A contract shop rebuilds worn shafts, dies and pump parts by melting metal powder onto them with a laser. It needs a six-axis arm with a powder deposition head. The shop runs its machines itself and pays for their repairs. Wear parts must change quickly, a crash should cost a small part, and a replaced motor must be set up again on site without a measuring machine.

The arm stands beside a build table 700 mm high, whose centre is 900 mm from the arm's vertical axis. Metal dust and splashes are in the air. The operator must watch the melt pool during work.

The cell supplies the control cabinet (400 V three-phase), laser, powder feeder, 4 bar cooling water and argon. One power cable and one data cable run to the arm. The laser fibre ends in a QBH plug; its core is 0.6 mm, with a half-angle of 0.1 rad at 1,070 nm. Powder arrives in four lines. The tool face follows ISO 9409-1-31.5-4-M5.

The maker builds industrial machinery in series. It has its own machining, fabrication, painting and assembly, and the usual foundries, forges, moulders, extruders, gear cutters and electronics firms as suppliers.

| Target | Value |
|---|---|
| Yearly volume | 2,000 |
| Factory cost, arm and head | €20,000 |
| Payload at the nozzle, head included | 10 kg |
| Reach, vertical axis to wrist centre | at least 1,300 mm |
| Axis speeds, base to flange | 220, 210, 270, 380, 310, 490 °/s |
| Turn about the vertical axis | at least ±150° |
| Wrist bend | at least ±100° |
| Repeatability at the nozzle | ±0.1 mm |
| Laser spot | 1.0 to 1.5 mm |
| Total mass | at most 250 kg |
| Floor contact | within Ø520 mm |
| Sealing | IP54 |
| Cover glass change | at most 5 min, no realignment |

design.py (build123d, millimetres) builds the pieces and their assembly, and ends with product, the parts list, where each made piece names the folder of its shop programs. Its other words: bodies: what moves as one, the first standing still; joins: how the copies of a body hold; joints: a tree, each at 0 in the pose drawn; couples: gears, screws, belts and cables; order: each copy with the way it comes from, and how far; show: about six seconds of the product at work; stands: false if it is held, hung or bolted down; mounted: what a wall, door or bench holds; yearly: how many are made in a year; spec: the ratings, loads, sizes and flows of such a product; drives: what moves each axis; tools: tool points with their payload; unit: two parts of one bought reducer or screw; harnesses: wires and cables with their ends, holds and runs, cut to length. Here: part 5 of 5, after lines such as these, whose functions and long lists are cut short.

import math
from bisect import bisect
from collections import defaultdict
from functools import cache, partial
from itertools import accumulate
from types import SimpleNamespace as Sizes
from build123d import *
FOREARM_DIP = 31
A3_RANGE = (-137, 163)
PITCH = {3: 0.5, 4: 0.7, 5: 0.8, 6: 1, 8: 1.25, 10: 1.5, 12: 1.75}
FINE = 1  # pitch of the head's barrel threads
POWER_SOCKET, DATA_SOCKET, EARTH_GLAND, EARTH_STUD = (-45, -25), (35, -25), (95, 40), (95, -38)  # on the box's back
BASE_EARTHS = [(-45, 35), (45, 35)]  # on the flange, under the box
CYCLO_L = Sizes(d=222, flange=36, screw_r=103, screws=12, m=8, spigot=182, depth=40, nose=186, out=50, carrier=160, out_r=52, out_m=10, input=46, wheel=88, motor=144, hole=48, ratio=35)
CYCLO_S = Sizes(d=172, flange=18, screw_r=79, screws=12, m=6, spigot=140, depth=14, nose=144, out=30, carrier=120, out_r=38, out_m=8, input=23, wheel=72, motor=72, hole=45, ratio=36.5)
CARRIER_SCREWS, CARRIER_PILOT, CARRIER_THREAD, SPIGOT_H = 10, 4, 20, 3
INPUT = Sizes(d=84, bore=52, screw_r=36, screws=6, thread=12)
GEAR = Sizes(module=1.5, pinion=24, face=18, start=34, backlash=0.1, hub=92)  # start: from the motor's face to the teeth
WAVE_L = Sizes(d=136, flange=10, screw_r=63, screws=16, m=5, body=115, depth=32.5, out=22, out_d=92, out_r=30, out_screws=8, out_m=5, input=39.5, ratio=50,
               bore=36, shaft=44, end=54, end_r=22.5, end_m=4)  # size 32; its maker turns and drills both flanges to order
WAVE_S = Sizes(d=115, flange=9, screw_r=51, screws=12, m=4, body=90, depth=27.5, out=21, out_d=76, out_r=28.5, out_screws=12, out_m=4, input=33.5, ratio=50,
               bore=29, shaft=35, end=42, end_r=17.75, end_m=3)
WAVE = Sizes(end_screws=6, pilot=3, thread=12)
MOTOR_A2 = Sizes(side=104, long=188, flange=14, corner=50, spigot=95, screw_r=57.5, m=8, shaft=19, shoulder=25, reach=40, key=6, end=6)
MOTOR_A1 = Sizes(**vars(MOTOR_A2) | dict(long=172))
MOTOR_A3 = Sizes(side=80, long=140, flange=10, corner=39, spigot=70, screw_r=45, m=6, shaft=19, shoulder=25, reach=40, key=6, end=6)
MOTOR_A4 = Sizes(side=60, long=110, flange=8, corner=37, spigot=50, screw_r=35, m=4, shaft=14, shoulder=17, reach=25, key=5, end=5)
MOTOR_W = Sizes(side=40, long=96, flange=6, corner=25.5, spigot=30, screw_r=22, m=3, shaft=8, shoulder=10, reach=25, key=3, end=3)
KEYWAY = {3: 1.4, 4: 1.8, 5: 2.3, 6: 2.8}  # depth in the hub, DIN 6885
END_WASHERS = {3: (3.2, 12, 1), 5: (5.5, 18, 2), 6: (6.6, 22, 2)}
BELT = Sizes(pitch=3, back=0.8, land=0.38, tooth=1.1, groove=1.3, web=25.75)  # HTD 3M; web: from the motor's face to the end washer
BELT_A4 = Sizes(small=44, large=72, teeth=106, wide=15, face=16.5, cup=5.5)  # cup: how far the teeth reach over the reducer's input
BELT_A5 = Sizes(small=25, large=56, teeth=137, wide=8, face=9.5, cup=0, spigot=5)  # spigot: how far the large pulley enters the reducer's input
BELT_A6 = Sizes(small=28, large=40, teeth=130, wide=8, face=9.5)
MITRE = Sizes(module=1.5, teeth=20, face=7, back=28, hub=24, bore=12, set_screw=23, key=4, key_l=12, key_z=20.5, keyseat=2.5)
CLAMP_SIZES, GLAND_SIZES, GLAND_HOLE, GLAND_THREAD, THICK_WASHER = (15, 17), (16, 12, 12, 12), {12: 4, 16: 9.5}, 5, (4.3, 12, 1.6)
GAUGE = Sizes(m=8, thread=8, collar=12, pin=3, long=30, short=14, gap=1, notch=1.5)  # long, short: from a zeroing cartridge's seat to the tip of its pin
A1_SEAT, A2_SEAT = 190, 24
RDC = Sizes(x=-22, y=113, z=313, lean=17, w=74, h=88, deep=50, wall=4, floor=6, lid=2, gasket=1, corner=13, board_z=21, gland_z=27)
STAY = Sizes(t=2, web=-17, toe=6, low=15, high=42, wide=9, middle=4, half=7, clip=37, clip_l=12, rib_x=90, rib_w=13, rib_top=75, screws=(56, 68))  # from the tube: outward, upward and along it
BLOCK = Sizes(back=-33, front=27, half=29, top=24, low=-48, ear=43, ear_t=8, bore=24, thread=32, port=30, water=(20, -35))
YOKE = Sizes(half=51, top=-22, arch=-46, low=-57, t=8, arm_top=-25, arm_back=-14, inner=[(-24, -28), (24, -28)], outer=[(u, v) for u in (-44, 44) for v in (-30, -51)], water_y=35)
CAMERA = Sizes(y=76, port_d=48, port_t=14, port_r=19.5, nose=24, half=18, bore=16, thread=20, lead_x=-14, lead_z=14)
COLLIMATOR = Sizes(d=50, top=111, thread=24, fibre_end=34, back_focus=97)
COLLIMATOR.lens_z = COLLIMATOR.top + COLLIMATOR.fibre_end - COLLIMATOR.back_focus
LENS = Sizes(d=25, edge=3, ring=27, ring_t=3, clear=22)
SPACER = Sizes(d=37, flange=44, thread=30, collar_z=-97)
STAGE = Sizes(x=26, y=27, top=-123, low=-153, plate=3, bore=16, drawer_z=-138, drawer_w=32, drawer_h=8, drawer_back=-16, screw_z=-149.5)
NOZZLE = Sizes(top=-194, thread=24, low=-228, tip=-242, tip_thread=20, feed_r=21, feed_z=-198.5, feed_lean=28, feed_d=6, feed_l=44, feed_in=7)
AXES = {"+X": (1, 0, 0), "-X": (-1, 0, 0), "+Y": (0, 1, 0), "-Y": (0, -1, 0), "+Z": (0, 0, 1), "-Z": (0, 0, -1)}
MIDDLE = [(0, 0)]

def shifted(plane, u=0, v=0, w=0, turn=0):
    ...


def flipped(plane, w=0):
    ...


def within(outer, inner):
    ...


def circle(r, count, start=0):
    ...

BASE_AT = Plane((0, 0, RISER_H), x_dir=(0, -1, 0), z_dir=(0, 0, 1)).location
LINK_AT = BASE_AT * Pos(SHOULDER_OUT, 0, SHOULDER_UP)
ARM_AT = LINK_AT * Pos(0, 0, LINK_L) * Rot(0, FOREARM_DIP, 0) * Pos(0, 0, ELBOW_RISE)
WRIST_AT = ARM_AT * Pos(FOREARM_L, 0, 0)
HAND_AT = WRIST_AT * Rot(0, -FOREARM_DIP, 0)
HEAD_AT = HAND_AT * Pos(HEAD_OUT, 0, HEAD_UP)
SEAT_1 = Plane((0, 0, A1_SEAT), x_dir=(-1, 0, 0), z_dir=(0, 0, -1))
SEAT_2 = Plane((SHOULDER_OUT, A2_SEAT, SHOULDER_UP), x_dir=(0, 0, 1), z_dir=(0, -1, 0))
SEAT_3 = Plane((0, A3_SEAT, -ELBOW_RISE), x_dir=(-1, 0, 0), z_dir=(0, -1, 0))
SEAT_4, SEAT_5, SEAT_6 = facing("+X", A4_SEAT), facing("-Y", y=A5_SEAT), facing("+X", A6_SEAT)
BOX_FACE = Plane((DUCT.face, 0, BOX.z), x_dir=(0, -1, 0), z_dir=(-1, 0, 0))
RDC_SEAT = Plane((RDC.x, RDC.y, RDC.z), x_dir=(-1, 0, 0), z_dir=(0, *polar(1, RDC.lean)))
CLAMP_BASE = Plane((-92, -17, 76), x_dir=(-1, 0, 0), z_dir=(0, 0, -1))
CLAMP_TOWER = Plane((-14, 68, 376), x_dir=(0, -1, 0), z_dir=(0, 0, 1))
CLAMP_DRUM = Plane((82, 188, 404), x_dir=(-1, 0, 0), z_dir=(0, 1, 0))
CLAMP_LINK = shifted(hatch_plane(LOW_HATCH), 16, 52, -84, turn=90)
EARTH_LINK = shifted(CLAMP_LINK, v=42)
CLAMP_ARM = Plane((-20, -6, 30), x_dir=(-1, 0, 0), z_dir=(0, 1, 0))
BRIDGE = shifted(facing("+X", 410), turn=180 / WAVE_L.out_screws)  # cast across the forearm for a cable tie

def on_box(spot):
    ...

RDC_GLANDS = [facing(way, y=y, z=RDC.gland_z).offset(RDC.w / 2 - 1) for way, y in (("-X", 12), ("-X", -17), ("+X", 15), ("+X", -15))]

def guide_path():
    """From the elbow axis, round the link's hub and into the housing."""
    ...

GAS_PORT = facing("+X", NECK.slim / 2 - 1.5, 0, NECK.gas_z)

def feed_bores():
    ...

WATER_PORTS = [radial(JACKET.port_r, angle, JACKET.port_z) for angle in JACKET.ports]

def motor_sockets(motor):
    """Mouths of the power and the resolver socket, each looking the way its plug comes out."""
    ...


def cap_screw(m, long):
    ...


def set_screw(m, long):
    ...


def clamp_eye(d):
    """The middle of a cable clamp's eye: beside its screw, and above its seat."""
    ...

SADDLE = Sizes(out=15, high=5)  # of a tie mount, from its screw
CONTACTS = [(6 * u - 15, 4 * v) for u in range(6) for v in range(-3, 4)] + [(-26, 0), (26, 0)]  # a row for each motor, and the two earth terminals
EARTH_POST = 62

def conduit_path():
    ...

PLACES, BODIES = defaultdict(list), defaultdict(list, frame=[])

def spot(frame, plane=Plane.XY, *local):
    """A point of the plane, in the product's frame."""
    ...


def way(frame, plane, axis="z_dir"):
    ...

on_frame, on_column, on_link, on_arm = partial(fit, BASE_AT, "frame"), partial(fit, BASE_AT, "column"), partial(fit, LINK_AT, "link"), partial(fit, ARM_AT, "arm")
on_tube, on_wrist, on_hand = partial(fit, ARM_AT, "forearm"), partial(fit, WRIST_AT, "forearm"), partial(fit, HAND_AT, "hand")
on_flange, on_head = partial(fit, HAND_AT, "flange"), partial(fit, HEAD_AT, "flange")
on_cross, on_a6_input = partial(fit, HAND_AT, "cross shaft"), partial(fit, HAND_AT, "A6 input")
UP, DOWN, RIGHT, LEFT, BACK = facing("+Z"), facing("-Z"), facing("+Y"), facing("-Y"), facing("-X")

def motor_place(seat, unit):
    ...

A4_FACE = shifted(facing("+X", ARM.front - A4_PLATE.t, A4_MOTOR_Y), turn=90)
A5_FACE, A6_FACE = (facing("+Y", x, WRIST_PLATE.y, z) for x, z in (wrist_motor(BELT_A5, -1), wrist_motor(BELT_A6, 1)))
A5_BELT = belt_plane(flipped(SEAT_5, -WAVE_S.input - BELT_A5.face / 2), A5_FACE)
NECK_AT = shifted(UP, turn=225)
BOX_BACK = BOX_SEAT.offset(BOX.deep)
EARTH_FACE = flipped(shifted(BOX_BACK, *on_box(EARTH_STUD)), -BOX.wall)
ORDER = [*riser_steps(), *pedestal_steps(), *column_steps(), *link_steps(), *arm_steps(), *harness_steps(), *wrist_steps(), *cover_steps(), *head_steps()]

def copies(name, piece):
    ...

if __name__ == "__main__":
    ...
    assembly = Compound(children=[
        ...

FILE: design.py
        *copies("Screw M5x10", cap_screw(5, 10)),  # Screw M5x10
        *copies("Screw M5x12", cap_screw(5, 12)),  # Screw M5x12
        *copies("Screw M5x14", cap_screw(5, 14)),  # Screw M5x14
        *copies("Screw M5x20", cap_screw(5, 20)),  # Screw M5x20
        *copies("Screw M5x25", cap_screw(5, 25)),  # Screw M5x25
        *copies("Screw M6x16", cap_screw(6, 16)),  # Screw M6x16
        *copies("Screw M6x20", cap_screw(6, 20)),  # Screw M6x20
        *copies("Screw M6x25", cap_screw(6, 25)),  # Screw M6x25
        *copies("Screw M6x30", cap_screw(6, 30)),  # Screw M6x30
        *copies("Screw M6x35", cap_screw(6, 35)),  # Screw M6x35
        *copies("Screw M6x40", cap_screw(6, 40)),  # Screw M6x40
        *copies("Screw M6x60", cap_screw(6, 60)),  # Screw M6x60
        *copies("Screw M8x25", cap_screw(8, 25)),  # Screw M8x25
        *copies("Screw M8x35", cap_screw(8, 35)),  # Screw M8x35
        *copies("Screw M8x50", cap_screw(8, 50)),  # Screw M8x50
        *copies("Screw M10x35", cap_screw(10, 35)),  # Screw M10x35
        *copies("Screw M10x40", cap_screw(10, 40)),  # Screw M10x40
        *copies("Screw M12x30", cap_screw(12, 30)),  # Screw M12x30
        *copies("Set screw M4x5", set_screw(4, 5)),  # Set screw M4x5
        *copies("Set screw M4x6", set_screw(4, 6)),  # Set screw M4x6
        *copies("Set screw M4x20", set_screw(4, 20)),  # Set screw M4x20
    ])


# ================================================================ wiring
# The cabinet is a product of its own; its rails come in at the two sockets of the connection box.
#   400 V three-phase from six drive channels, power socket X30: A1 3.5 A, A2 4.5 A, A3 2.4 A, A4 1 A, A5 and A6 0.5 A; three times that at peak.
#   24 V from the cabinet's brake outputs, X30, 0.3 to 0.8 A a brake; the emergency stop cuts drives and brake rail there, and the springs close the brakes.
#   12 V 0.3 A and RS-485, data socket X31, to J4 of the resolver board, which excites and reads the six resolvers on J1 to J3.
#   The arm harness carries power, brakes, data and the resolvers of A3 to A6; those of A1 and A2 have a cable each.
#   Every cable is screened, and each screen has a pin at both ends: the motors' go on to the cabinet, the resolvers' to the board's posts.
#   Earth: the base at two screws, from X30 and from the cell's post in the box; the riser through the bare seats of its eight bolts; the link at its screw;
#   column, elbow and wrist through the flanges of their motors. Fuses and overload trips are the cabinet's.
#   The camera takes 5 V on its own lead, which goes on in the cell's hose pack with fibre, water, argon and the four lines from the powder splitter.
SERVOS = {1: ("A1 motor-1", MOTOR_A1, BASE_AT, motor_place(SEAT_1, CYCLO_L), 1, 3.5, 0.8), 2: ("A2 motor-1", MOTOR_A2, BASE_AT, motor_place(SEAT_2, CYCLO_L), 1.5, 4.5, 0.8),
          3: ("A3 motor-1", MOTOR_A3, ARM_AT, motor_place(SEAT_3, CYCLO_S), 0.75, 2.4, 0.5), 4: ("A4 motor-1", MOTOR_A4, ARM_AT, A4_FACE, 0.25, 1, 0.3),
          5: ("Wrist motor-1", MOTOR_W, WRIST_AT, A5_FACE, 0.25, 0.5, 0.3), 6: ("Wrist motor-2", MOTOR_W, WRIST_AT, A6_FACE, 0.25, 0.5, 0.3)}  # copy, type, frame, face, mm2, amps, brake amps
MOTOR_CABLES = {0.25: 4.2, 0.75: 5.4, 1: 5.8, 1.5: 6.6}  # across the jacket, by the mm2 of the thin-walled PTFE cores
in_base, in_link, in_arm, in_head = (partial(spot, frame, UP) for frame in (BASE_AT, LINK_AT, ARM_AT, HEAD_AT))


def motor_plug(axis, socket):
    copy, motor, frame, face, *_ = SERVOS[axis]
    mouth = within(face, motor_sockets(motor)[socket])
    return {"on": copy, "by": (("M23 8", "M12 8") if axis < 3 else ("Micro-Fit 2x4", "JST GH 7"))[socket], "at": spot(frame, mouth), "out": way(frame, mouth), "row": way(frame, mouth, "x_dir"),
            "keyed": "branch length and axis label", "fitted_in_place": True}


def motor_cable(axis):
    *_, mm2, amps, brake = SERVOS[axis]
    cores = [*((f"{phase}{axis}", colour, amps) for phase, colour in zip("UVW", ("brown", "black", "grey"))), ("PE", "green-yellow", 0),
             (f"BRAKE{axis}+", "red 0.25 mm2", brake), (f"BRAKE{axis}-", "white 0.25 mm2", brake), (f"SCREEN{axis}", "bare 0.25 mm2", 0)]
    return {"kind": f"7x{mm2} screened robot cable PTFE 600 V orange", "d": MOTOR_CABLES[mm2], "from": "X30", "to": f"M{axis}",
            "cores": [[net, str(7 * axis - 7 + pin), str(pin), colour, load] for pin, (net, colour, load) in enumerate(cores, 1)]}


def resolver_cable(axis, socket, first=0):
    nets = zip(("EXC+", "EXC-", f"SIN{axis}", "REF", f"COS{axis}", "REF", "SCREEN"), ("white", "brown", "green", "yellow", "grey", "pink", "bare"))  # three twisted pairs and the drain wire
    return {"kind": "7x0.08 screened robot cable orange", "d": 3.5, "from": socket, "to": f"R{axis}",
            "cores": [[net, str(first + pin), str(pin), colour, 0.05] for pin, (net, colour) in enumerate(nets, 1)]}


def clamp_hold(copy, d, frame, seat):
    name = f"Cable clamp {d}-{copy}"
    return {"by": name, "after": name, "at": spot(frame, seat, 0, *clamp_eye(d)), "along": way(frame, seat, "x_dir")}


def tie_hold(copy, d, frame, seat):
    return {"tie": f"Tie mount-{copy}", "at": spot(frame, seat, 0, SADDLE.out, SADDLE.high + d / 2), "along": way(frame, seat, "x_dir")}


def gland_hold(copy, k):
    return {"by": copy, "at": spot(BASE_AT, within(RDC_SEAT, RDC_GLANDS[k]), 0, 0, 5), "along": way(BASE_AT, RDC_SEAT, "x_dir")}


def board_plug(ref):
    return {"board": "Resolver board-1", "ref": ref, "fitted_in_place": True}


def base_earth(k):
    return {"on": f"Earth screw-{k + 1}", "by": "ring M5", "at": spot(BASE_AT, BOX_FACE, *BASE_EARTHS[k], 0), "out": AXES["-Z"], "row": way(BASE_AT, BOX_FACE)}


def braided(*via):
    return {"via": list(via), "cover": "orange braid"}


X30, X31 = flipped(shifted(BOX_BACK, *on_box(POWER_SOCKET)), -12), flipped(shifted(BOX_BACK, *on_box(DATA_SOCKET)), -10)
in_conduit = partial(spot, BASE_AT, shifted(BOX_BACK, *on_box(EARTH_GLAND)))
GUIDE_WAY = [in_arm(*(guide_path() @ (k / 16))) for k in range(17)]
HARNESSES = [
    {"name": "Arm", "after": next(name for name in BODIES["forearm"] if name.startswith("Screw M5x25")),
     "ends": {"X30": {"on": "Power socket-1", "by": "ferrule", "at": spot(BASE_AT, X30), "out": way(BASE_AT, X30), "pins": {str(k): spot(BASE_AT, X30, *p, 0) for k, p in enumerate(CONTACTS, 1)}},  # crimp contacts
              "bond": {"on": "Earth screw-3", "by": "ring M5", "at": spot(LINK_AT, EARTH_LINK), "out": way(LINK_AT, EARTH_LINK, "x_dir"), "row": way(LINK_AT, EARTH_LINK)},
              "foot": base_earth(1),
              "X31": {"on": "Data socket-1", "by": "solder", "at": spot(BASE_AT, X31), "out": way(BASE_AT, X31), "row": way(BASE_AT, X31, "x_dir"), "pitch": 2},
              **{ref: board_plug(ref) for ref in ("J1", "J4")}, **{f"M{axis}": motor_plug(axis, 0) for axis in SERVOS}, **{f"R{axis}": motor_plug(axis, 1) for axis in (3, 4, 5, 6)}},
     "holds": {"base": tie_hold(1, 17, BASE_AT, CLAMP_BASE), "tower": clamp_hold(1, 17, BASE_AT, CLAMP_TOWER), "drum": clamp_hold(1, 15, BASE_AT, CLAMP_DRUM),
               "link": clamp_hold(2, 15, LINK_AT, CLAMP_LINK), "elbow": tie_hold(2, 15, ARM_AT, CLAMP_ARM), "g1": gland_hold("Gland M16-1", 0), "g4": gland_hold("Gland M12-3", 3),
               "bridge": {"tie": "Forearm-1", "at": spot(ARM_AT, BRIDGE, 0, 8.5, 54), "along": way(ARM_AT, BRIDGE)}},
     "runs": [["X30", 178, "base"], ["X31", 182, "base"], ["X30", 130, "foot"],
              braided("base", 545, in_base(-40, -22, 45), in_base(0, 0, 90), in_base(0, 0, 150), in_base(0, 0, 330), in_base(2, 18, 395), "tower"),
              ["tower", 240, in_base(-20, 150, 395), in_base(-75, 175, 445), "M1"], ["tower", 285, in_base(25, 190, 390), in_base(72, 260, 425), "M2"],
              ["tower", 250, in_base(-30, 118, 388), in_base(-95, 135, 372), in_base(-112, 142, 330), "g4"], ["g4", 30, "J4"],
              braided("tower", 190, in_base(12, 160, 408), "drum"), ["g1", 27, "J1"],
              {"via": ["drum", 185, in_base(40, 185, 398), in_base(68, 150, 355), "g1"], "cover": "orange shrink"},  # adhesive-lined: it fills the gaps between the four cables, and the gland seals on it
              braided("drum", 425, in_link(-22, 190, -10), in_link(0, 150, 0), in_link(0, -25, 0), in_link(0, -82, 28), "link"),
              ["link", 50, "bond"],
              ["link", 1062, in_link(8, -155, 220), in_link(26, -150, 480), in_link(8, -127, 565), *GUIDE_WAY, in_arm(102, -36, 37), in_arm(86, -18, 39), in_arm(45, 2, 45), "elbow"],  # loose in the guide, so that all of it takes the twist of A3
              ["elbow", 95, "M3"], ["elbow", 110, "R3"], ["elbow", 130, in_arm(-42, 18, 38), in_arm(-12, 33, 22), "M4"], ["elbow", 140, in_arm(-50, 22, 38), in_arm(-12, 34, 22), "R4"],
              ["elbow", 675, in_arm(-62, 20, 52), in_arm(-55, 66, 54), in_arm(0, 56, 48), in_arm(55, 8, 10), in_arm(100, 0, 0), in_arm(190, 0, 0), "bridge"],
              *(["bridge", 102, f"{socket}{axis}"] for socket in "MR" for axis in (5, 6))],
     "wires": [["PE", f"X30.{pin}", f"{ring}.1", "2.5 mm2 flex PTFE green-yellow"] for pin, ring in ((43, "bond"), (44, "foot"))],
     "cables": [*(motor_cable(axis) for axis in SERVOS), *(resolver_cable(axis, "J1", 7 * (axis - 3)) for axis in (3, 4, 5, 6)),
                {"kind": "5x0.14 screened robot cable orange", "d": 3.8, "from": "X31", "to": "J4",
                 "cores": [["+12V", "1", "1", "brown", 0.3], ["GND", "2", "2", "blue", 0.3], ["DATA+", "3", "3", "white", 0.05], ["DATA-", "4", "4", "black", 0.05], ["SCREEN", "5", "5", "bare", 0]]}]},
    {"name": "A1 resolver", "after": "@A2 motor", "ends": {"J2": board_plug("J2"), "R1": motor_plug(1, 1)}, "holds": {"g2": gland_hold("Gland M12-1", 1)}, "cables": [resolver_cable(1, "J2")],
     "runs": [["J2", 30, "g2"], ["g2", 505, in_base(68, 158, 290), in_base(35, 170, 262), in_base(-50, 172, 272), in_base(-115, 172, 370), in_base(-85, 150, 475), "R1"]]},
    {"name": "A2 resolver", "after": "@A2 motor", "ends": {"J3": board_plug("J3"), "R2": motor_plug(2, 1)}, "holds": {"g3": gland_hold("Gland M12-2", 2)}, "cables": [resolver_cable(2, "J3")],
     "runs": [["J3", 30, "g3"], ["g3", 395, in_base(-100, 165, 345), in_base(-20, 225, 370), in_base(70, 300, 410), "R2"]]},
    {"name": "Earth", "after": "Conduit elbow-1", "wires": [["PE", "stud.1", "cell.1", "4 mm2 flex green-yellow"]],
     "ends": {"stud": {"on": "Earth post-1", "by": "ring M8", "at": spot(BASE_AT, EARTH_FACE), "out": AXES["+Z"], "row": way(BASE_AT, EARTH_FACE)},
              "cell": {"by": "open", "at": in_conduit(*(conduit_path() @ 1)), "out": way(BASE_AT * BOX_BACK.location, Plane((0, 0, 0), z_dir=-(conduit_path() % 1)))}},
     "runs": [["stud", 250, in_conduit(0, -18, -24), in_conduit(0, 0, -8), *(in_conduit(*(conduit_path() @ (k / 8))) for k in range(1, 8)), "cell"]]},
    {"name": "Earth strap", "after": "Conduit elbow-1", "wires": [["PE", "stud.1", "base.1", "4 mm2 flex green-yellow"]], "runs": [["stud", 150, "base"]],
     "ends": {"stud": {"on": "Earth post-1", "by": "ring M8", "at": spot(BASE_AT, EARTH_FACE.offset(1)), "out": AXES["-X"], "row": way(BASE_AT, EARTH_FACE)}, "base": base_earth(0)}},
    {"name": "Camera", "cables": [{"kind": "USB cable", "d": 3, "from": "camera", "to": "cell", "amps": 0.3}], "runs": [["camera", 82, "lens", 55, "cell"]],
     "ends": {"camera": {"on": "Camera-1", "by": "lead", "at": in_head(CAMERA.lead_x, CAMERA.y, CAMERA.half + 90 + CAMERA.lead_z), "out": AXES["-Z"]},
              "cell": {"by": "open", "body": "flange", "at": in_head(-21, CAMERA.y, -5), "out": AXES["+Z"]}},
     "holds": {"lens": {"tie": "Video lens-1", "at": in_head(-19.2, CAMERA.y, CAMERA.half + 30), "along": AXES["-Z"]}}},
]


# ================================================================ product
ORANGE, BLACK, GREY = "#f36f00 paint", "#1c1c1e paint", "#58585b anodised aluminium"
CAST, WROUGHT, MILD, GEAR_STEEL = "aluminium A356", "aluminium 6061-T6", "mild steel S235", "alloy steel 42CrMo4"


def made(material, finish, *names):
    return {name: {"folder": name.lower().replace(" ", "_"), "material": material, "finish": finish} for name in names}


def unit(bought, parts, finish="steel", material="steel"):
    return {name: {"bought": bought, "finish": finish, "material": material, "grams": grams} for name, grams in parts.items()}


def thread(male, d, pitch, start, end, at=MIDDLE):
    return [{"male": male, "d": d, "pitch": pitch or PITCH[d], "from": [u, v, start], "to": [u, v, end]} for u, v in at]


def cross_thread(start, end, y=0, z=0):
    return [{"male": False, "d": 4, "pitch": PITCH[4], "from": [start, y, z], "to": [end, y, z]}]


NORMS = {"Screw": "ISO4762", "Button screw": "ISO7380", "Set screw": "ISO4026", "Dowel": "ISO2338", "O-ring": "ORING"}
PAINTED = ["Screw M8x50", "Screw M6x30", "Screw M6x35", "Screw M6x25", "Screw M6x40", "Screw M5x20", "Screw M5x14", "Screw M5x12", "Screw M4x16", "Screw M4x12", "Button screw M8x16", "Button screw M3x8", "Button screw M4x6", "Dowel 16x36"]  # sprayed with the arm
PIECES = {
    **made(MILD, BLACK, "Riser foot", "Riser shell", "Riser top"),
    **made("ductile iron", ORANGE, "Base", "Stop ring"),
    **made(CAST, ORANGE, "Column", "Link arm", "Elbow housing", "A4 housing", "Forearm", "Wrist body", "Wrist cover", "Swivel housing", "Connection box"),  # aged to T6 before machining
    **made("PC-ABS", ORANGE, "Rear cover", "Shoulder cover", "Elbow cover"),
    **made("aluminium A380", ORANGE, "Resolver box"),
    **made(WROUGHT, ORANGE, "Resolver lid", "Bearing cap"),
    **made(MILD, ORANGE, "Stop strip", "Cable guide", "Guide stay"),
    **made("structural steel S355", ORANGE, "Stop lever"),
    **made(GEAR_STEEL, "steel", "Centre gear", "Elbow gear", "Pinion", "Cross shaft", "A6 shaft"),
    **made(GEAR_STEEL, "blackened steel", "Link ring", "Forearm half ring"),  # hardened
    **made("steel C45", ORANGE, "Tool flange"),
    **made("cast steel", ORANGE, "A3 stop block"),
    **made("rubber NBR", "#f36f00 rubber", "Stop ear"),
    **made("steel C45", "steel", "Centring pin"),
    **made(WROUGHT, "aluminium", "Cable sleeve", "A4 motor plate", "Wrist motor plate", "A4 pulley", "A5 pulley", "A6 pulley"),
    **made("acetal (POM)", "white plastic", "Forearm sleeve"),
    **made("rubber NBR", "black rubber", "Wrist gasket", "Resolver gasket", "Box gasket", "Lever collar"),
    **made("FR4", "green plastic", "Resolver board"),
    **made(WROUGHT, GREY, "Adapter plate", "Beam block", "Collimator barrel", "Focus barrel", "Spacer tube", "Hose collar", "Centring stage", "Window drawer", "Nozzle neck", "Neck plate", "Yoke plate",
           "Right yoke arm", "Left yoke arm", "Right side bar", "Left side bar", "Side plate", "Camera port", "Mirror elbow", "Mirror cap"),
    **made("brass C360", "#58585b nickel", "Nozzle body", "Jacket ring"),
    **made("stainless steel 304", "#58585b steel", "Feed tube"),
    **made("copper", "copper", "Inner cone"),
    **made("brass C360", "brass", "Nozzle tip"),
    **unit("single-stage hollow cycloidal reducer 35:1, 780 N m, with main bearings and seals", {"Large reducer case": 6900, "Large reducer carrier": 10300, "Large reducer input": 2000}),
    **unit("hollow cycloidal reducer 36.5:1, 265 N m, with main bearings and seals", {"Small reducer case": 2400, "Small reducer carrier": 2900, "Small reducer input": 800}),
    **unit("hollow strain wave reducer, size 32, 50:1, bore 36, with crossed roller bearing and seals, flanges machined to order", {"Wave housing 32": 2500, "Wave output 32": 800, "Wave generator 32": 200}),
    **unit("hollow strain wave reducer, size 25, 50:1, with crossed roller bearing and seals", {"Wave housing 25": 1428, "Wave output 25": 420, "Wave generator 25": 200}),
    **unit("servo motor 400 V 1.5 kW with spring-applied 24 V brake and resolver", {"A1 motor": 4000, "A1 rotor": 1100, "A1 brake": 800, "A1 resolver": 160}, BLACK),
    **unit("servo motor 400 V 2 kW with spring-applied 24 V brake and resolver", {"A2 motor": 4700, "A2 rotor": 1400, "A2 brake": 800, "A2 resolver": 160}, BLACK),
    **unit("servo motor 400 V 1 kW with spring-applied 24 V brake and resolver", {"A3 motor": 2000, "A3 rotor": 700, "A3 brake": 440, "A3 resolver": 90}, BLACK),
    **unit("servo motor 400 V 400 W with spring-applied 24 V brake and resolver", {"A4 motor": 850, "A4 rotor": 300, "A4 brake": 210, "A4 resolver": 45}, BLACK),
    **unit("servo motor 400 V 150 W with spring-applied 24 V brake and resolver", {"Wrist motor": 480, "Wrist rotor": 120, "Wrist brake": 85, "Wrist resolver": 15}, BLACK),
    **{name: piece for axis, belt in (("A4", BELT_A4), ("A5", BELT_A5), ("A6", BELT_A6))
       for name, piece in unit(f"timing belt HTD {belt.teeth * BELT.pitch}-3M-{belt.wide}", {f"{axis} belt": belt.wide}, "black rubber", "rubber").items()},
    **{name: piece for belt, motor, grams in ((BELT_A4, MOTOR_A4, 60), (BELT_A5, MOTOR_W, 17), (BELT_A6, MOTOR_W, 22))
       for name, piece in unit(f"timing pulley HTD 3M, {belt.small} teeth, bore {motor.shaft} with keyway", {f"Motor pulley {belt.small}": grams}, "aluminium", "aluminium").items()},
    **unit("mitre gear, module 1.5, 20 teeth, bore 12 with keyway, hardened", {"Mitre gear": 45}),
    **unit("ball bearing 6812, 60 x 78 x 10", {"Outer ring 6812": 65, "Inner ring 6812": 40}),
    **{f"{ring} ring {number}": {"bought": f"BEARING {number}"} for ring in ("Outer", "Inner") for number in (6001, 6003, 6801)},
    **unit("shaft seal DIN 3760 A 45 x 62 x 8", {"Shaft seal": 20}, "black rubber", "rubber NBR"),
    **unit("sealing cap 45 x 7", {"Sealing cap": 10}, "black rubber", "rubber NBR"),
    **unit("polyurethane buffer 20 x 15 with M6 stud, 95 Shore A", {"A1 buffer": 9}, ORANGE, "polyurethane rubber"),
    **unit("clevis pin ISO 2341 A 14 x 50", {"Lever pin": 72}, "zinc steel"),
    **unit("tube clip 22 mm with hinged lid and M4 insert", {"Tube clip": 7}, ORANGE, "PA6"),
    **unit("rubber buffer 30 x 15 with M8 stud", {"A2 buffer": 25}, ORANGE, "rubber"),
    **unit("polyurethane buffer 16 x 12 with M4 stud, 95 Shore A", {"A3 buffer": 4}, "black rubber", "polyurethane rubber"),
    **unit("screw plug DIN 908 M12 x 1.5 with seal", {"Oil plug": 12}, ORANGE),
    **unit("screw plug DIN 908 M8 x 1 with seal", {"Belt plug": 5}, ORANGE),
    **unit("taper screw plug DIN 906 M10 x 1", {"Taper plug": 4}, ORANGE),
    **unit("pressure-equalising plug M8 x 1 with seal", {"Vent plug": 2}, "black plastic", "PA6"),
    **unit("blanking plug M6", {"Blanking plug": 6}, ORANGE),
    **unit("gauge cartridge M8 x 1 with sprung pin and cap, reach 30, stroke 5", {"Zeroing cartridge": 9}, ORANGE),
    **unit("gauge cartridge M8 x 1 with sprung pin and cap, reach 14, stroke 5", {"Short zeroing cartridge": 8}, ORANGE),
    **unit("parallel key DIN 6885 A 3 x 3 x 8", {"Parallel key": 0.5}),
    **unit("parallel key DIN 6885 A 4 x 4 x 12", {"Mitre key": 1.4}),
    **unit("washer DIN 7349 M4", {"Thick washer": 1}),
    **{name: piece for m, (hole, d, t) in END_WASHERS.items() for name, piece in unit(f"large washer {hole} x {d} x {t}", {f"End washer {m}": m - 2}).items()},
    **unit("screw-on mount for a cable tie of 8 mm", {"Tie mount": 2}, "black plastic", "PA6"),
    **unit("hexagon standoff M3 x 15, male and female", {"Standoff": 3}, "brass", "brass"),
    **{name: piece for d in CLAMP_SIZES for name, piece in unit(f"cushioned cable clamp DIN 3016, {d} mm", {f"Cable clamp {d}": 10}).items()},
    **{name: piece for m in GLAND_HOLE for name, piece in unit(f"brass cable gland M{m} x 1.5", {f"Gland M{m}": 2.5 * m - 15}, ORANGE, "brass").items()},
    **unit("heavy-duty bulkhead socket, size 10B, 42 contacts and earth, 230/400 V 10 A", {"Power socket": 190}, ORANGE, "aluminium"),
    **unit("M12 panel socket, 5 pins", {"Data socket": 20}, "nickel", "brass"),
    **unit("hexagon spacer M8 x 62, male and female", {"Earth post": 70}, "blackened steel"),
    **unit("nut M8 with captive toothed lock washer", {"Earth nut": 6}, "zinc steel"),
    **unit("screw M5 x 10 with captive toothed lock washer", {"Earth screw": 3}, "zinc steel"),
    **unit("push-on end bush for a 22 mm tube", {"Guide grommet": 3}, "black plastic", "PA6"),
    **unit("edge grommet for a 39 mm bore", {"Sleeve grommet": 8}, ORANGE, "rubber NBR"),
    **unit("conduit elbow M16 x 1.5", {"Conduit elbow": 20}, "black plastic", "PA6"),
    **unit("push-in fitting M5 for 4 mm hose", {"Push-in fitting": 8}, "#58585b nickel", "brass"),
    **unit("fused silica lens 25 mm, f 100", {"Collimating lens": 4}, "clear", "glass"),
    **unit("fused silica lens 25 mm, f 200", {"Focusing lens": 4}, "clear", "glass"),
    **unit("cover glass 22 x 2", {"Cover glass": 2}, "clear", "glass"),
    **unit("dichroic mirror 27 x 34, passes 1070 nm", {"Dichroic mirror": 3}, "clear", "glass"),
    **unit("front-surface mirror 20 x 28", {"Fold mirror": 4}, "chrome", "glass"),
    **unit("lens retaining ring M27 x 1", {"Lens ring": 2}, "black plastic", "aluminium"),
    **unit("QBH fibre socket and plug", {"Fibre socket": 190, "Fibre plug": 150}, GREY),
    **unit("video lens 50 mm with M20 x 1 nose", {"Video lens": 120}, GREY, "aluminium"),
    **unit("melt pool camera 22 mm, NF mount, with USB lead", {"Camera": 35}, GREY, "aluminium"),
    **{name: {"bought": f"{NORMS[kind]} {size}"} for name in PLACES for kind, _, size in [name.rpartition(" ")] if kind in NORMS},
}
for name in (*PAINTED, "Large reducer case", "Small reducer case", "Wave housing 32", "Wave housing 25"):
    PIECES[name]["finish"] = ORANGE
PIECES["Button screw M8x12"]["finish"] = "blackened steel"
for name in ("A1", "A2", "A3", "A4", "Wrist"):
    for part, finish in (("rotor", "steel"), ("brake", "zinc steel"), ("resolver", "copper")):
        PIECES[f"{name} {part}"]["finish"] = finish

THREADS = {
    **{f"{size} reducer carrier": thread(False, u.out_m, 0, u.out, u.out - CARRIER_THREAD, circle(u.out_r, CARRIER_SCREWS)) for size, u in (("Large", CYCLO_L), ("Small", CYCLO_S))},
    **{f"{size} reducer input": thread(False, 6, 0, -u.input, INPUT.thread - u.input, circle(INPUT.screw_r, INPUT.screws)) for size, u in (("Large", CYCLO_L), ("Small", CYCLO_S))},
    **{f"Wave output {size}": thread(False, u.out_m, 0, u.out, u.out - WAVE.thread, circle(u.out_r, u.out_screws)) for size, u in ((32, WAVE_L), (25, WAVE_S))},
    **{f"Wave generator {size}": thread(False, u.end_m, 0, -u.input, u.end_m + 2 - u.input, circle(u.end_r, WAVE.end_screws)) for size, u in ((32, WAVE_L), (25, WAVE_S))},
    **{f"{name} motor": thread(False, m.m, 0, 0, -m.flange, circle(m.screw_r, 4, 45)) for name, m in (("A4", MOTOR_A4), ("Wrist", MOTOR_W))},
    **{f"{name} rotor": thread(False, m.end, 0, m.reach, m.reach - 2.5 * m.end) for name, m in (("A1", MOTOR_A1), ("A2", MOTOR_A2), ("A3", MOTOR_A3), ("A4", MOTOR_A4), ("Wrist", MOTOR_W))},
    **{name: thread(True, GAUGE.m, FINE, 0, -GAUGE.thread) for name in ("Zeroing cartridge", "Short zeroing cartridge")},
    **{f"Gland M{m}": thread(True, m, 1.5, 0, -GLAND_THREAD) for m in GLAND_HOLE},
    "Earth post": thread(True, 8, 0, 0, -14) + thread(False, 8, 0, EARTH_POST, EARTH_POST - 14), "Earth nut": thread(False, 8, 0, 0, 6.8), "Earth screw": thread(True, 5, 0, 0, -10),
    "Mitre gear": cross_thread(MITRE.hub / 2, MITRE.bore / 2 + KEYWAY[MITRE.key], z=MITRE.set_screw), "Tube clip": cross_thread(STAY.web, STAY.web + 5.2, y=STAY.middle), "A1 buffer": thread(True, 6, 0, 0, -8),
    "A2 buffer": thread(True, 8, 0, 0, -10), "A3 buffer": thread(True, 4, 0, 0, -6), "Blanking plug": thread(True, 6, 0, 0, -6), "Vent plug": thread(True, 8, 1, 0, -8), "Taper plug": thread(True, 10, 1, 0, -8),
    "Oil plug": thread(True, 12, 1.5, 0, -12), "Belt plug": thread(True, 8, 1, 0, -8), "Data socket": thread(True, 16, 1.5, 0, -10), "Conduit elbow": thread(True, 16, 1.5, 0, -6),
    "Standoff": thread(True, 3, 0, 0, -6) + thread(False, 3, 0, RDC.board_z - RDC.floor, 7), "Push-in fitting": thread(True, 5, 0, 0, -4),
    "Lens ring": thread(True, LENS.ring, FINE, 3 + LENS.ring_t, 3), "Fibre socket": thread(True, COLLIMATOR.thread, FINE, 0, -9),
    "Video lens": thread(True, CAMERA.thread, FINE, 0, -3.5) + thread(True, 17, 0.75, 90, 94), "Camera": thread(False, 17, 0.75, 0, 5),
    "Beam block": thread(False, BLOCK.thread, FINE, BLOCK.top, BLOCK.top - 8) + thread(False, BLOCK.thread, FINE, BLOCK.low, BLOCK.low + 8),
    "Collimator barrel": thread(True, BLOCK.thread, FINE, BLOCK.top - 2, BLOCK.top - 6.5),
    "Focus barrel": thread(True, BLOCK.thread, FINE, BLOCK.low + 2, BLOCK.low + 6.5),
    "Spacer tube": thread(True, SPACER.thread, FINE, STAGE.top - 2, STAGE.top - 5.5),
    "Centring stage": thread(False, SPACER.thread, FINE, STAGE.top, STAGE.top - 7),
    "Nozzle neck": thread(True, NOZZLE.thread, FINE, NOZZLE.top - 2, NOZZLE.top - 6),
    "Nozzle body": thread(False, NOZZLE.thread, FINE, NOZZLE.top, NOZZLE.top - 7.5) + thread(False, NOZZLE.tip_thread, FINE, NOZZLE.low, NOZZLE.low + 6),
    "Nozzle tip": thread(True, NOZZLE.tip_thread, FINE, NOZZLE.low + 2, NOZZLE.low + 6),
}
for name, threads in THREADS.items():
    PIECES[name]["threads"] = threads


def hinge(name, on, frame, plane, moves=None, limits=None, drawn=0):
    """Limits and the drawn angle are the controller's."""
    joint = {"name": name, "type": "hinge", "on": on, "moves": moves or name, "at": spot(frame, plane), "axis": way(frame, plane)}
    return joint | ({"range": [limit - drawn for limit in limits]} if limits else {})


def drive(axis, stator, rotor, torque, ratio, rated, peak, speed):
    """The motor's rated torque through the gearing, as far as the reducer bears it."""
    return {"joint": axis, "by": [stator, rotor], "rated": min(round(0.8 * torque * ratio), rated), "peak": min(round(2.4 * torque * ratio), peak), "speed": speed, "brake": True}


SPUR_L, SPUR_S = CYCLO_L.wheel / GEAR.pinion, CYCLO_S.wheel / GEAR.pinion
product = {
    "name": "Six-axis arm with powder DED head",
    "yearly": 2000,
    "pieces": PIECES,
    "bodies": dict(BODIES),
    "joins": [["Riser shell-1", "Riser foot-1", "weld"], ["Riser top-1", "Riser shell-1", "weld"],
              *([f"Dowel 16x36-{k}", "Riser top-1", "press"] for k in (1, 2)), *([f"Dowel 12x30-{k}", "Column-1", "press"] for k in (1, 2)), ["Dowel 5x14-1", "Tool flange-1", "press"],
              *([f"Dowel 6x16-{k}", "Elbow housing-1" if k < 3 else "Wrist body-1", "press"] for k in (1, 2, 3, 4)),  # dowels are m6 in blind reamed holes, and what lies over them keeps them in
              *([f"Cable sleeve-{k}", f"Large reducer carrier-{k}", "press"] for k in (1, 2)), ["Sealing cap-1", "Small reducer carrier-1", "press"], ["Guide grommet-1", "Cable guide-1", "press"],
              *([f"Sleeve grommet-{k}", f"Cable sleeve-{(k + 1) // 2}", "press"] for k in (1, 2, 3, 4)),
              *([f"Shaft seal-{k}", "Column-1", "press"] for k in (1, 2)), *([f"Inner ring 6812-{k}", f"Centre gear-{k}", "press"] for k in (1, 2)),
              ["Inner ring 6001-1", "Cross shaft-1", "press"], ["Inner ring 6003-1", "A6 shaft-1", "press"], ["Outer ring 6801-1", "A5 pulley-1", "press"],
              *([f"Feed tube-{k}", "Nozzle body-1", "solder"] for k in (1, 2, 3, 4)), ["Jacket ring-1", "Nozzle body-1", "solder"],  # silver-brazed by torch
              ["Hose collar-1", "Focus barrel-1", "clamp"], *([f"Dowel 4x12-{k}", "Adapter plate-1", "press"] for k in (1, 2)),
              ["Tube clip-1", "Cable guide-1", "clamp"], ["Stop ear-1", "Link arm-1", "glue"], ["Lever collar-1", "Base-1", "glue"], ["Dichroic mirror-1", "Camera port-1", "glue"], ["Fold mirror-1", "Mirror cap-1", "glue"]],
    "joints": [hinge("A1", "frame", BASE_AT, UP.offset(A1_SEAT), "column", (-170, 170)),
               hinge("A2", "column", LINK_AT, RIGHT, "link", (-185, 65), -90),
               hinge("A3", "link", ARM_AT, flipped(SEAT_3), "arm", A3_RANGE, 90 + FOREARM_DIP),
               hinge("A4", "arm", ARM_AT, SEAT_4, "forearm", (-185, 185)),
               hinge("A5", "forearm", WRIST_AT, RIGHT, "hand", (-120, 120), -FOREARM_DIP),  # the last 8 degrees upward need the head turned aside on A6
               hinge("A6", "hand", HAND_AT, SEAT_6, "flange", (-350, 350)),
               hinge("A1 input", "column", BASE_AT, SEAT_1), hinge("A1 rotor", "column", BASE_AT, motor_place(SEAT_1, CYCLO_L)),
               hinge("A2 input", "column", BASE_AT, SEAT_2), hinge("A2 rotor", "column", BASE_AT, motor_place(SEAT_2, CYCLO_L)),
               hinge("A3 input", "arm", ARM_AT, SEAT_3), hinge("A3 rotor", "arm", ARM_AT, motor_place(SEAT_3, CYCLO_S)),
               hinge("A4 input", "arm", ARM_AT, SEAT_4), hinge("A4 rotor", "arm", ARM_AT, A4_FACE),
               hinge("A5 input", "forearm", WRIST_AT, A5_BELT), hinge("A5 rotor", "forearm", WRIST_AT, A5_FACE),
               hinge("A6 input", "hand", HAND_AT, SEAT_6), hinge("cross shaft", "hand", HAND_AT, RIGHT), hinge("A6 rotor", "forearm", WRIST_AT, A6_FACE)],
    "couples": [{"follows": "A1 input", "drive": "A1", "ratio": -CYCLO_L.ratio, "between": ["Large reducer input-1", "Large reducer carrier-1"], "unit": True},
                {"follows": "A2 input", "drive": "A2", "ratio": CYCLO_L.ratio, "between": ["Large reducer input-2", "Large reducer carrier-2"], "unit": True},
                {"follows": "A3 input", "drive": "A3", "ratio": -CYCLO_S.ratio, "between": ["Small reducer input-1", "Small reducer carrier-1"], "unit": True},
                {"follows": "A4 input", "drive": "A4", "ratio": -WAVE_L.ratio, "between": ["Wave generator 32-1", "Wave output 32-1"], "unit": True},
                {"follows": "A5 input", "drive": "A5", "ratio": -WAVE_S.ratio, "between": ["Wave generator 25-1", "Wave output 25-1"], "unit": True},
                {"follows": "A6 input", "drive": "A6", "ratio": -WAVE_S.ratio, "between": ["Wave generator 25-2", "Wave output 25-2"], "unit": True},
                {"follows": "A1 rotor", "drive": "A1 input", "ratio": -SPUR_L, "between": ["Pinion-1", "Centre gear-1"]},
                {"follows": "A2 rotor", "drive": "A2 input", "ratio": -SPUR_L, "between": ["Pinion-2", "Centre gear-2"]},
                {"follows": "A3 rotor", "drive": "A3 input", "ratio": -SPUR_S, "between": ["Pinion-3", "Elbow gear-1"]},
                {"follows": "cross shaft", "drive": "A6 input", "ratio": 1, "between": ["Mitre gear-2", "Mitre gear-1"]},
                {"follows": "A4 rotor", "drive": "A4 input", "between": ["Motor pulley 44-1", "A4 pulley-1"], "belt": "A4 belt-1"},
                {"follows": "A5 rotor", "drive": "A5 input", "between": ["Motor pulley 25-1", "A5 pulley-1"], "belt": "A5 belt-1"},
                {"follows": "A6 rotor", "drive": "cross shaft", "between": ["Motor pulley 28-1", "A6 pulley-1"], "belt": "A6 belt-1"}],
    "drives": [drive("A1", "A1 motor-1", "A1 rotor-1", 4.8, CYCLO_L.ratio * SPUR_L, 780, 1950, 220),
               drive("A2", "A2 motor-1", "A2 rotor-1", 6.4, CYCLO_L.ratio * SPUR_L, 780, 1950, 210),
               drive("A3", "A3 motor-1", "A3 rotor-1", 3.2, CYCLO_S.ratio * SPUR_S, 265, 660, 270),
               drive("A4", "A4 motor-1", "A4 rotor-1", 1.27, WAVE_L.ratio * BELT_A4.large / BELT_A4.small, 76, 216, 380),
               drive("A5", "Wrist motor-1", "Wrist rotor-1", 0.48, WAVE_S.ratio * BELT_A5.large / BELT_A5.small, 39, 98, 310),
               drive("A6", "Wrist motor-2", "Wrist rotor-2", 0.48, WAVE_S.ratio * BELT_A6.large / BELT_A6.small, 39, 98, 490) | {"with": "A5"}],
    "tools": [{"on": "Nozzle tip-1", "at": spot(HEAD_AT, UP.offset(NOZZLE.tip)), "payload_kg": 10}],  # the arm's rating, of which the head takes 3
    "harnesses": HARNESSES,
    "order": ORDER,
    "show": [{"move": {"A1": -35, "A2": 30, "A3": -15, "A5": -15}, "seconds": 1},
             {"move": {"A1": 25}, "seconds": 1.2, "steady": True},
             {"move": {"A2": 36, "A3": -27, "A5": -9}, "seconds": 0.4},
             {"move": {"A1": -35}, "seconds": 1.2, "steady": True},
             {"move": {"A1": -10, "A2": 15, "A3": -30, "A4": 50, "A5": -45, "A6": -100}, "seconds": 1},
             {"move": {"A1": 30, "A2": 10, "A3": -40, "A4": -45, "A5": 85, "A6": 80}, "seconds": 1.4},
             {"move": {"A1": 0, "A2": 0, "A3": 0, "A4": 0, "A5": 0, "A6": 0}, "seconds": 1}],
    "stands": False,
    "mounted": ["Riser foot-1"],
    "spec": {"grams": 218000,
             "flows": [{"of": "water", "bar": 4, "bore": 2.4, "in": in_head(BLOCK.water[0], YOKE.water_y, YOKE.low - 12), "out": in_head(BLOCK.water[0], -YOKE.water_y, YOKE.low - 12)},
                       {"of": "water", "bar": 4, "bore": 2.4, "in": spot(HEAD_AT, WATER_PORTS[0], 0, 0, 12), "out": spot(HEAD_AT, WATER_PORTS[1], 0, 0, 12)},
                       {"of": "argon", "bar": 0.1, "bore": 2.4, "in": spot(HEAD_AT, within(NECK_AT, GAS_PORT), 0, 0, 12), "out": in_head(0, 0, NOZZLE.tip + 2)},
                       {"of": "argon with metal powder", "bar": 0.5, "bore": 1, "in": spot(HEAD_AT, feed_bores()[0], 0, 0, 30), "out": in_head(3.1, 0, NOZZLE.tip + 2)}]},
}
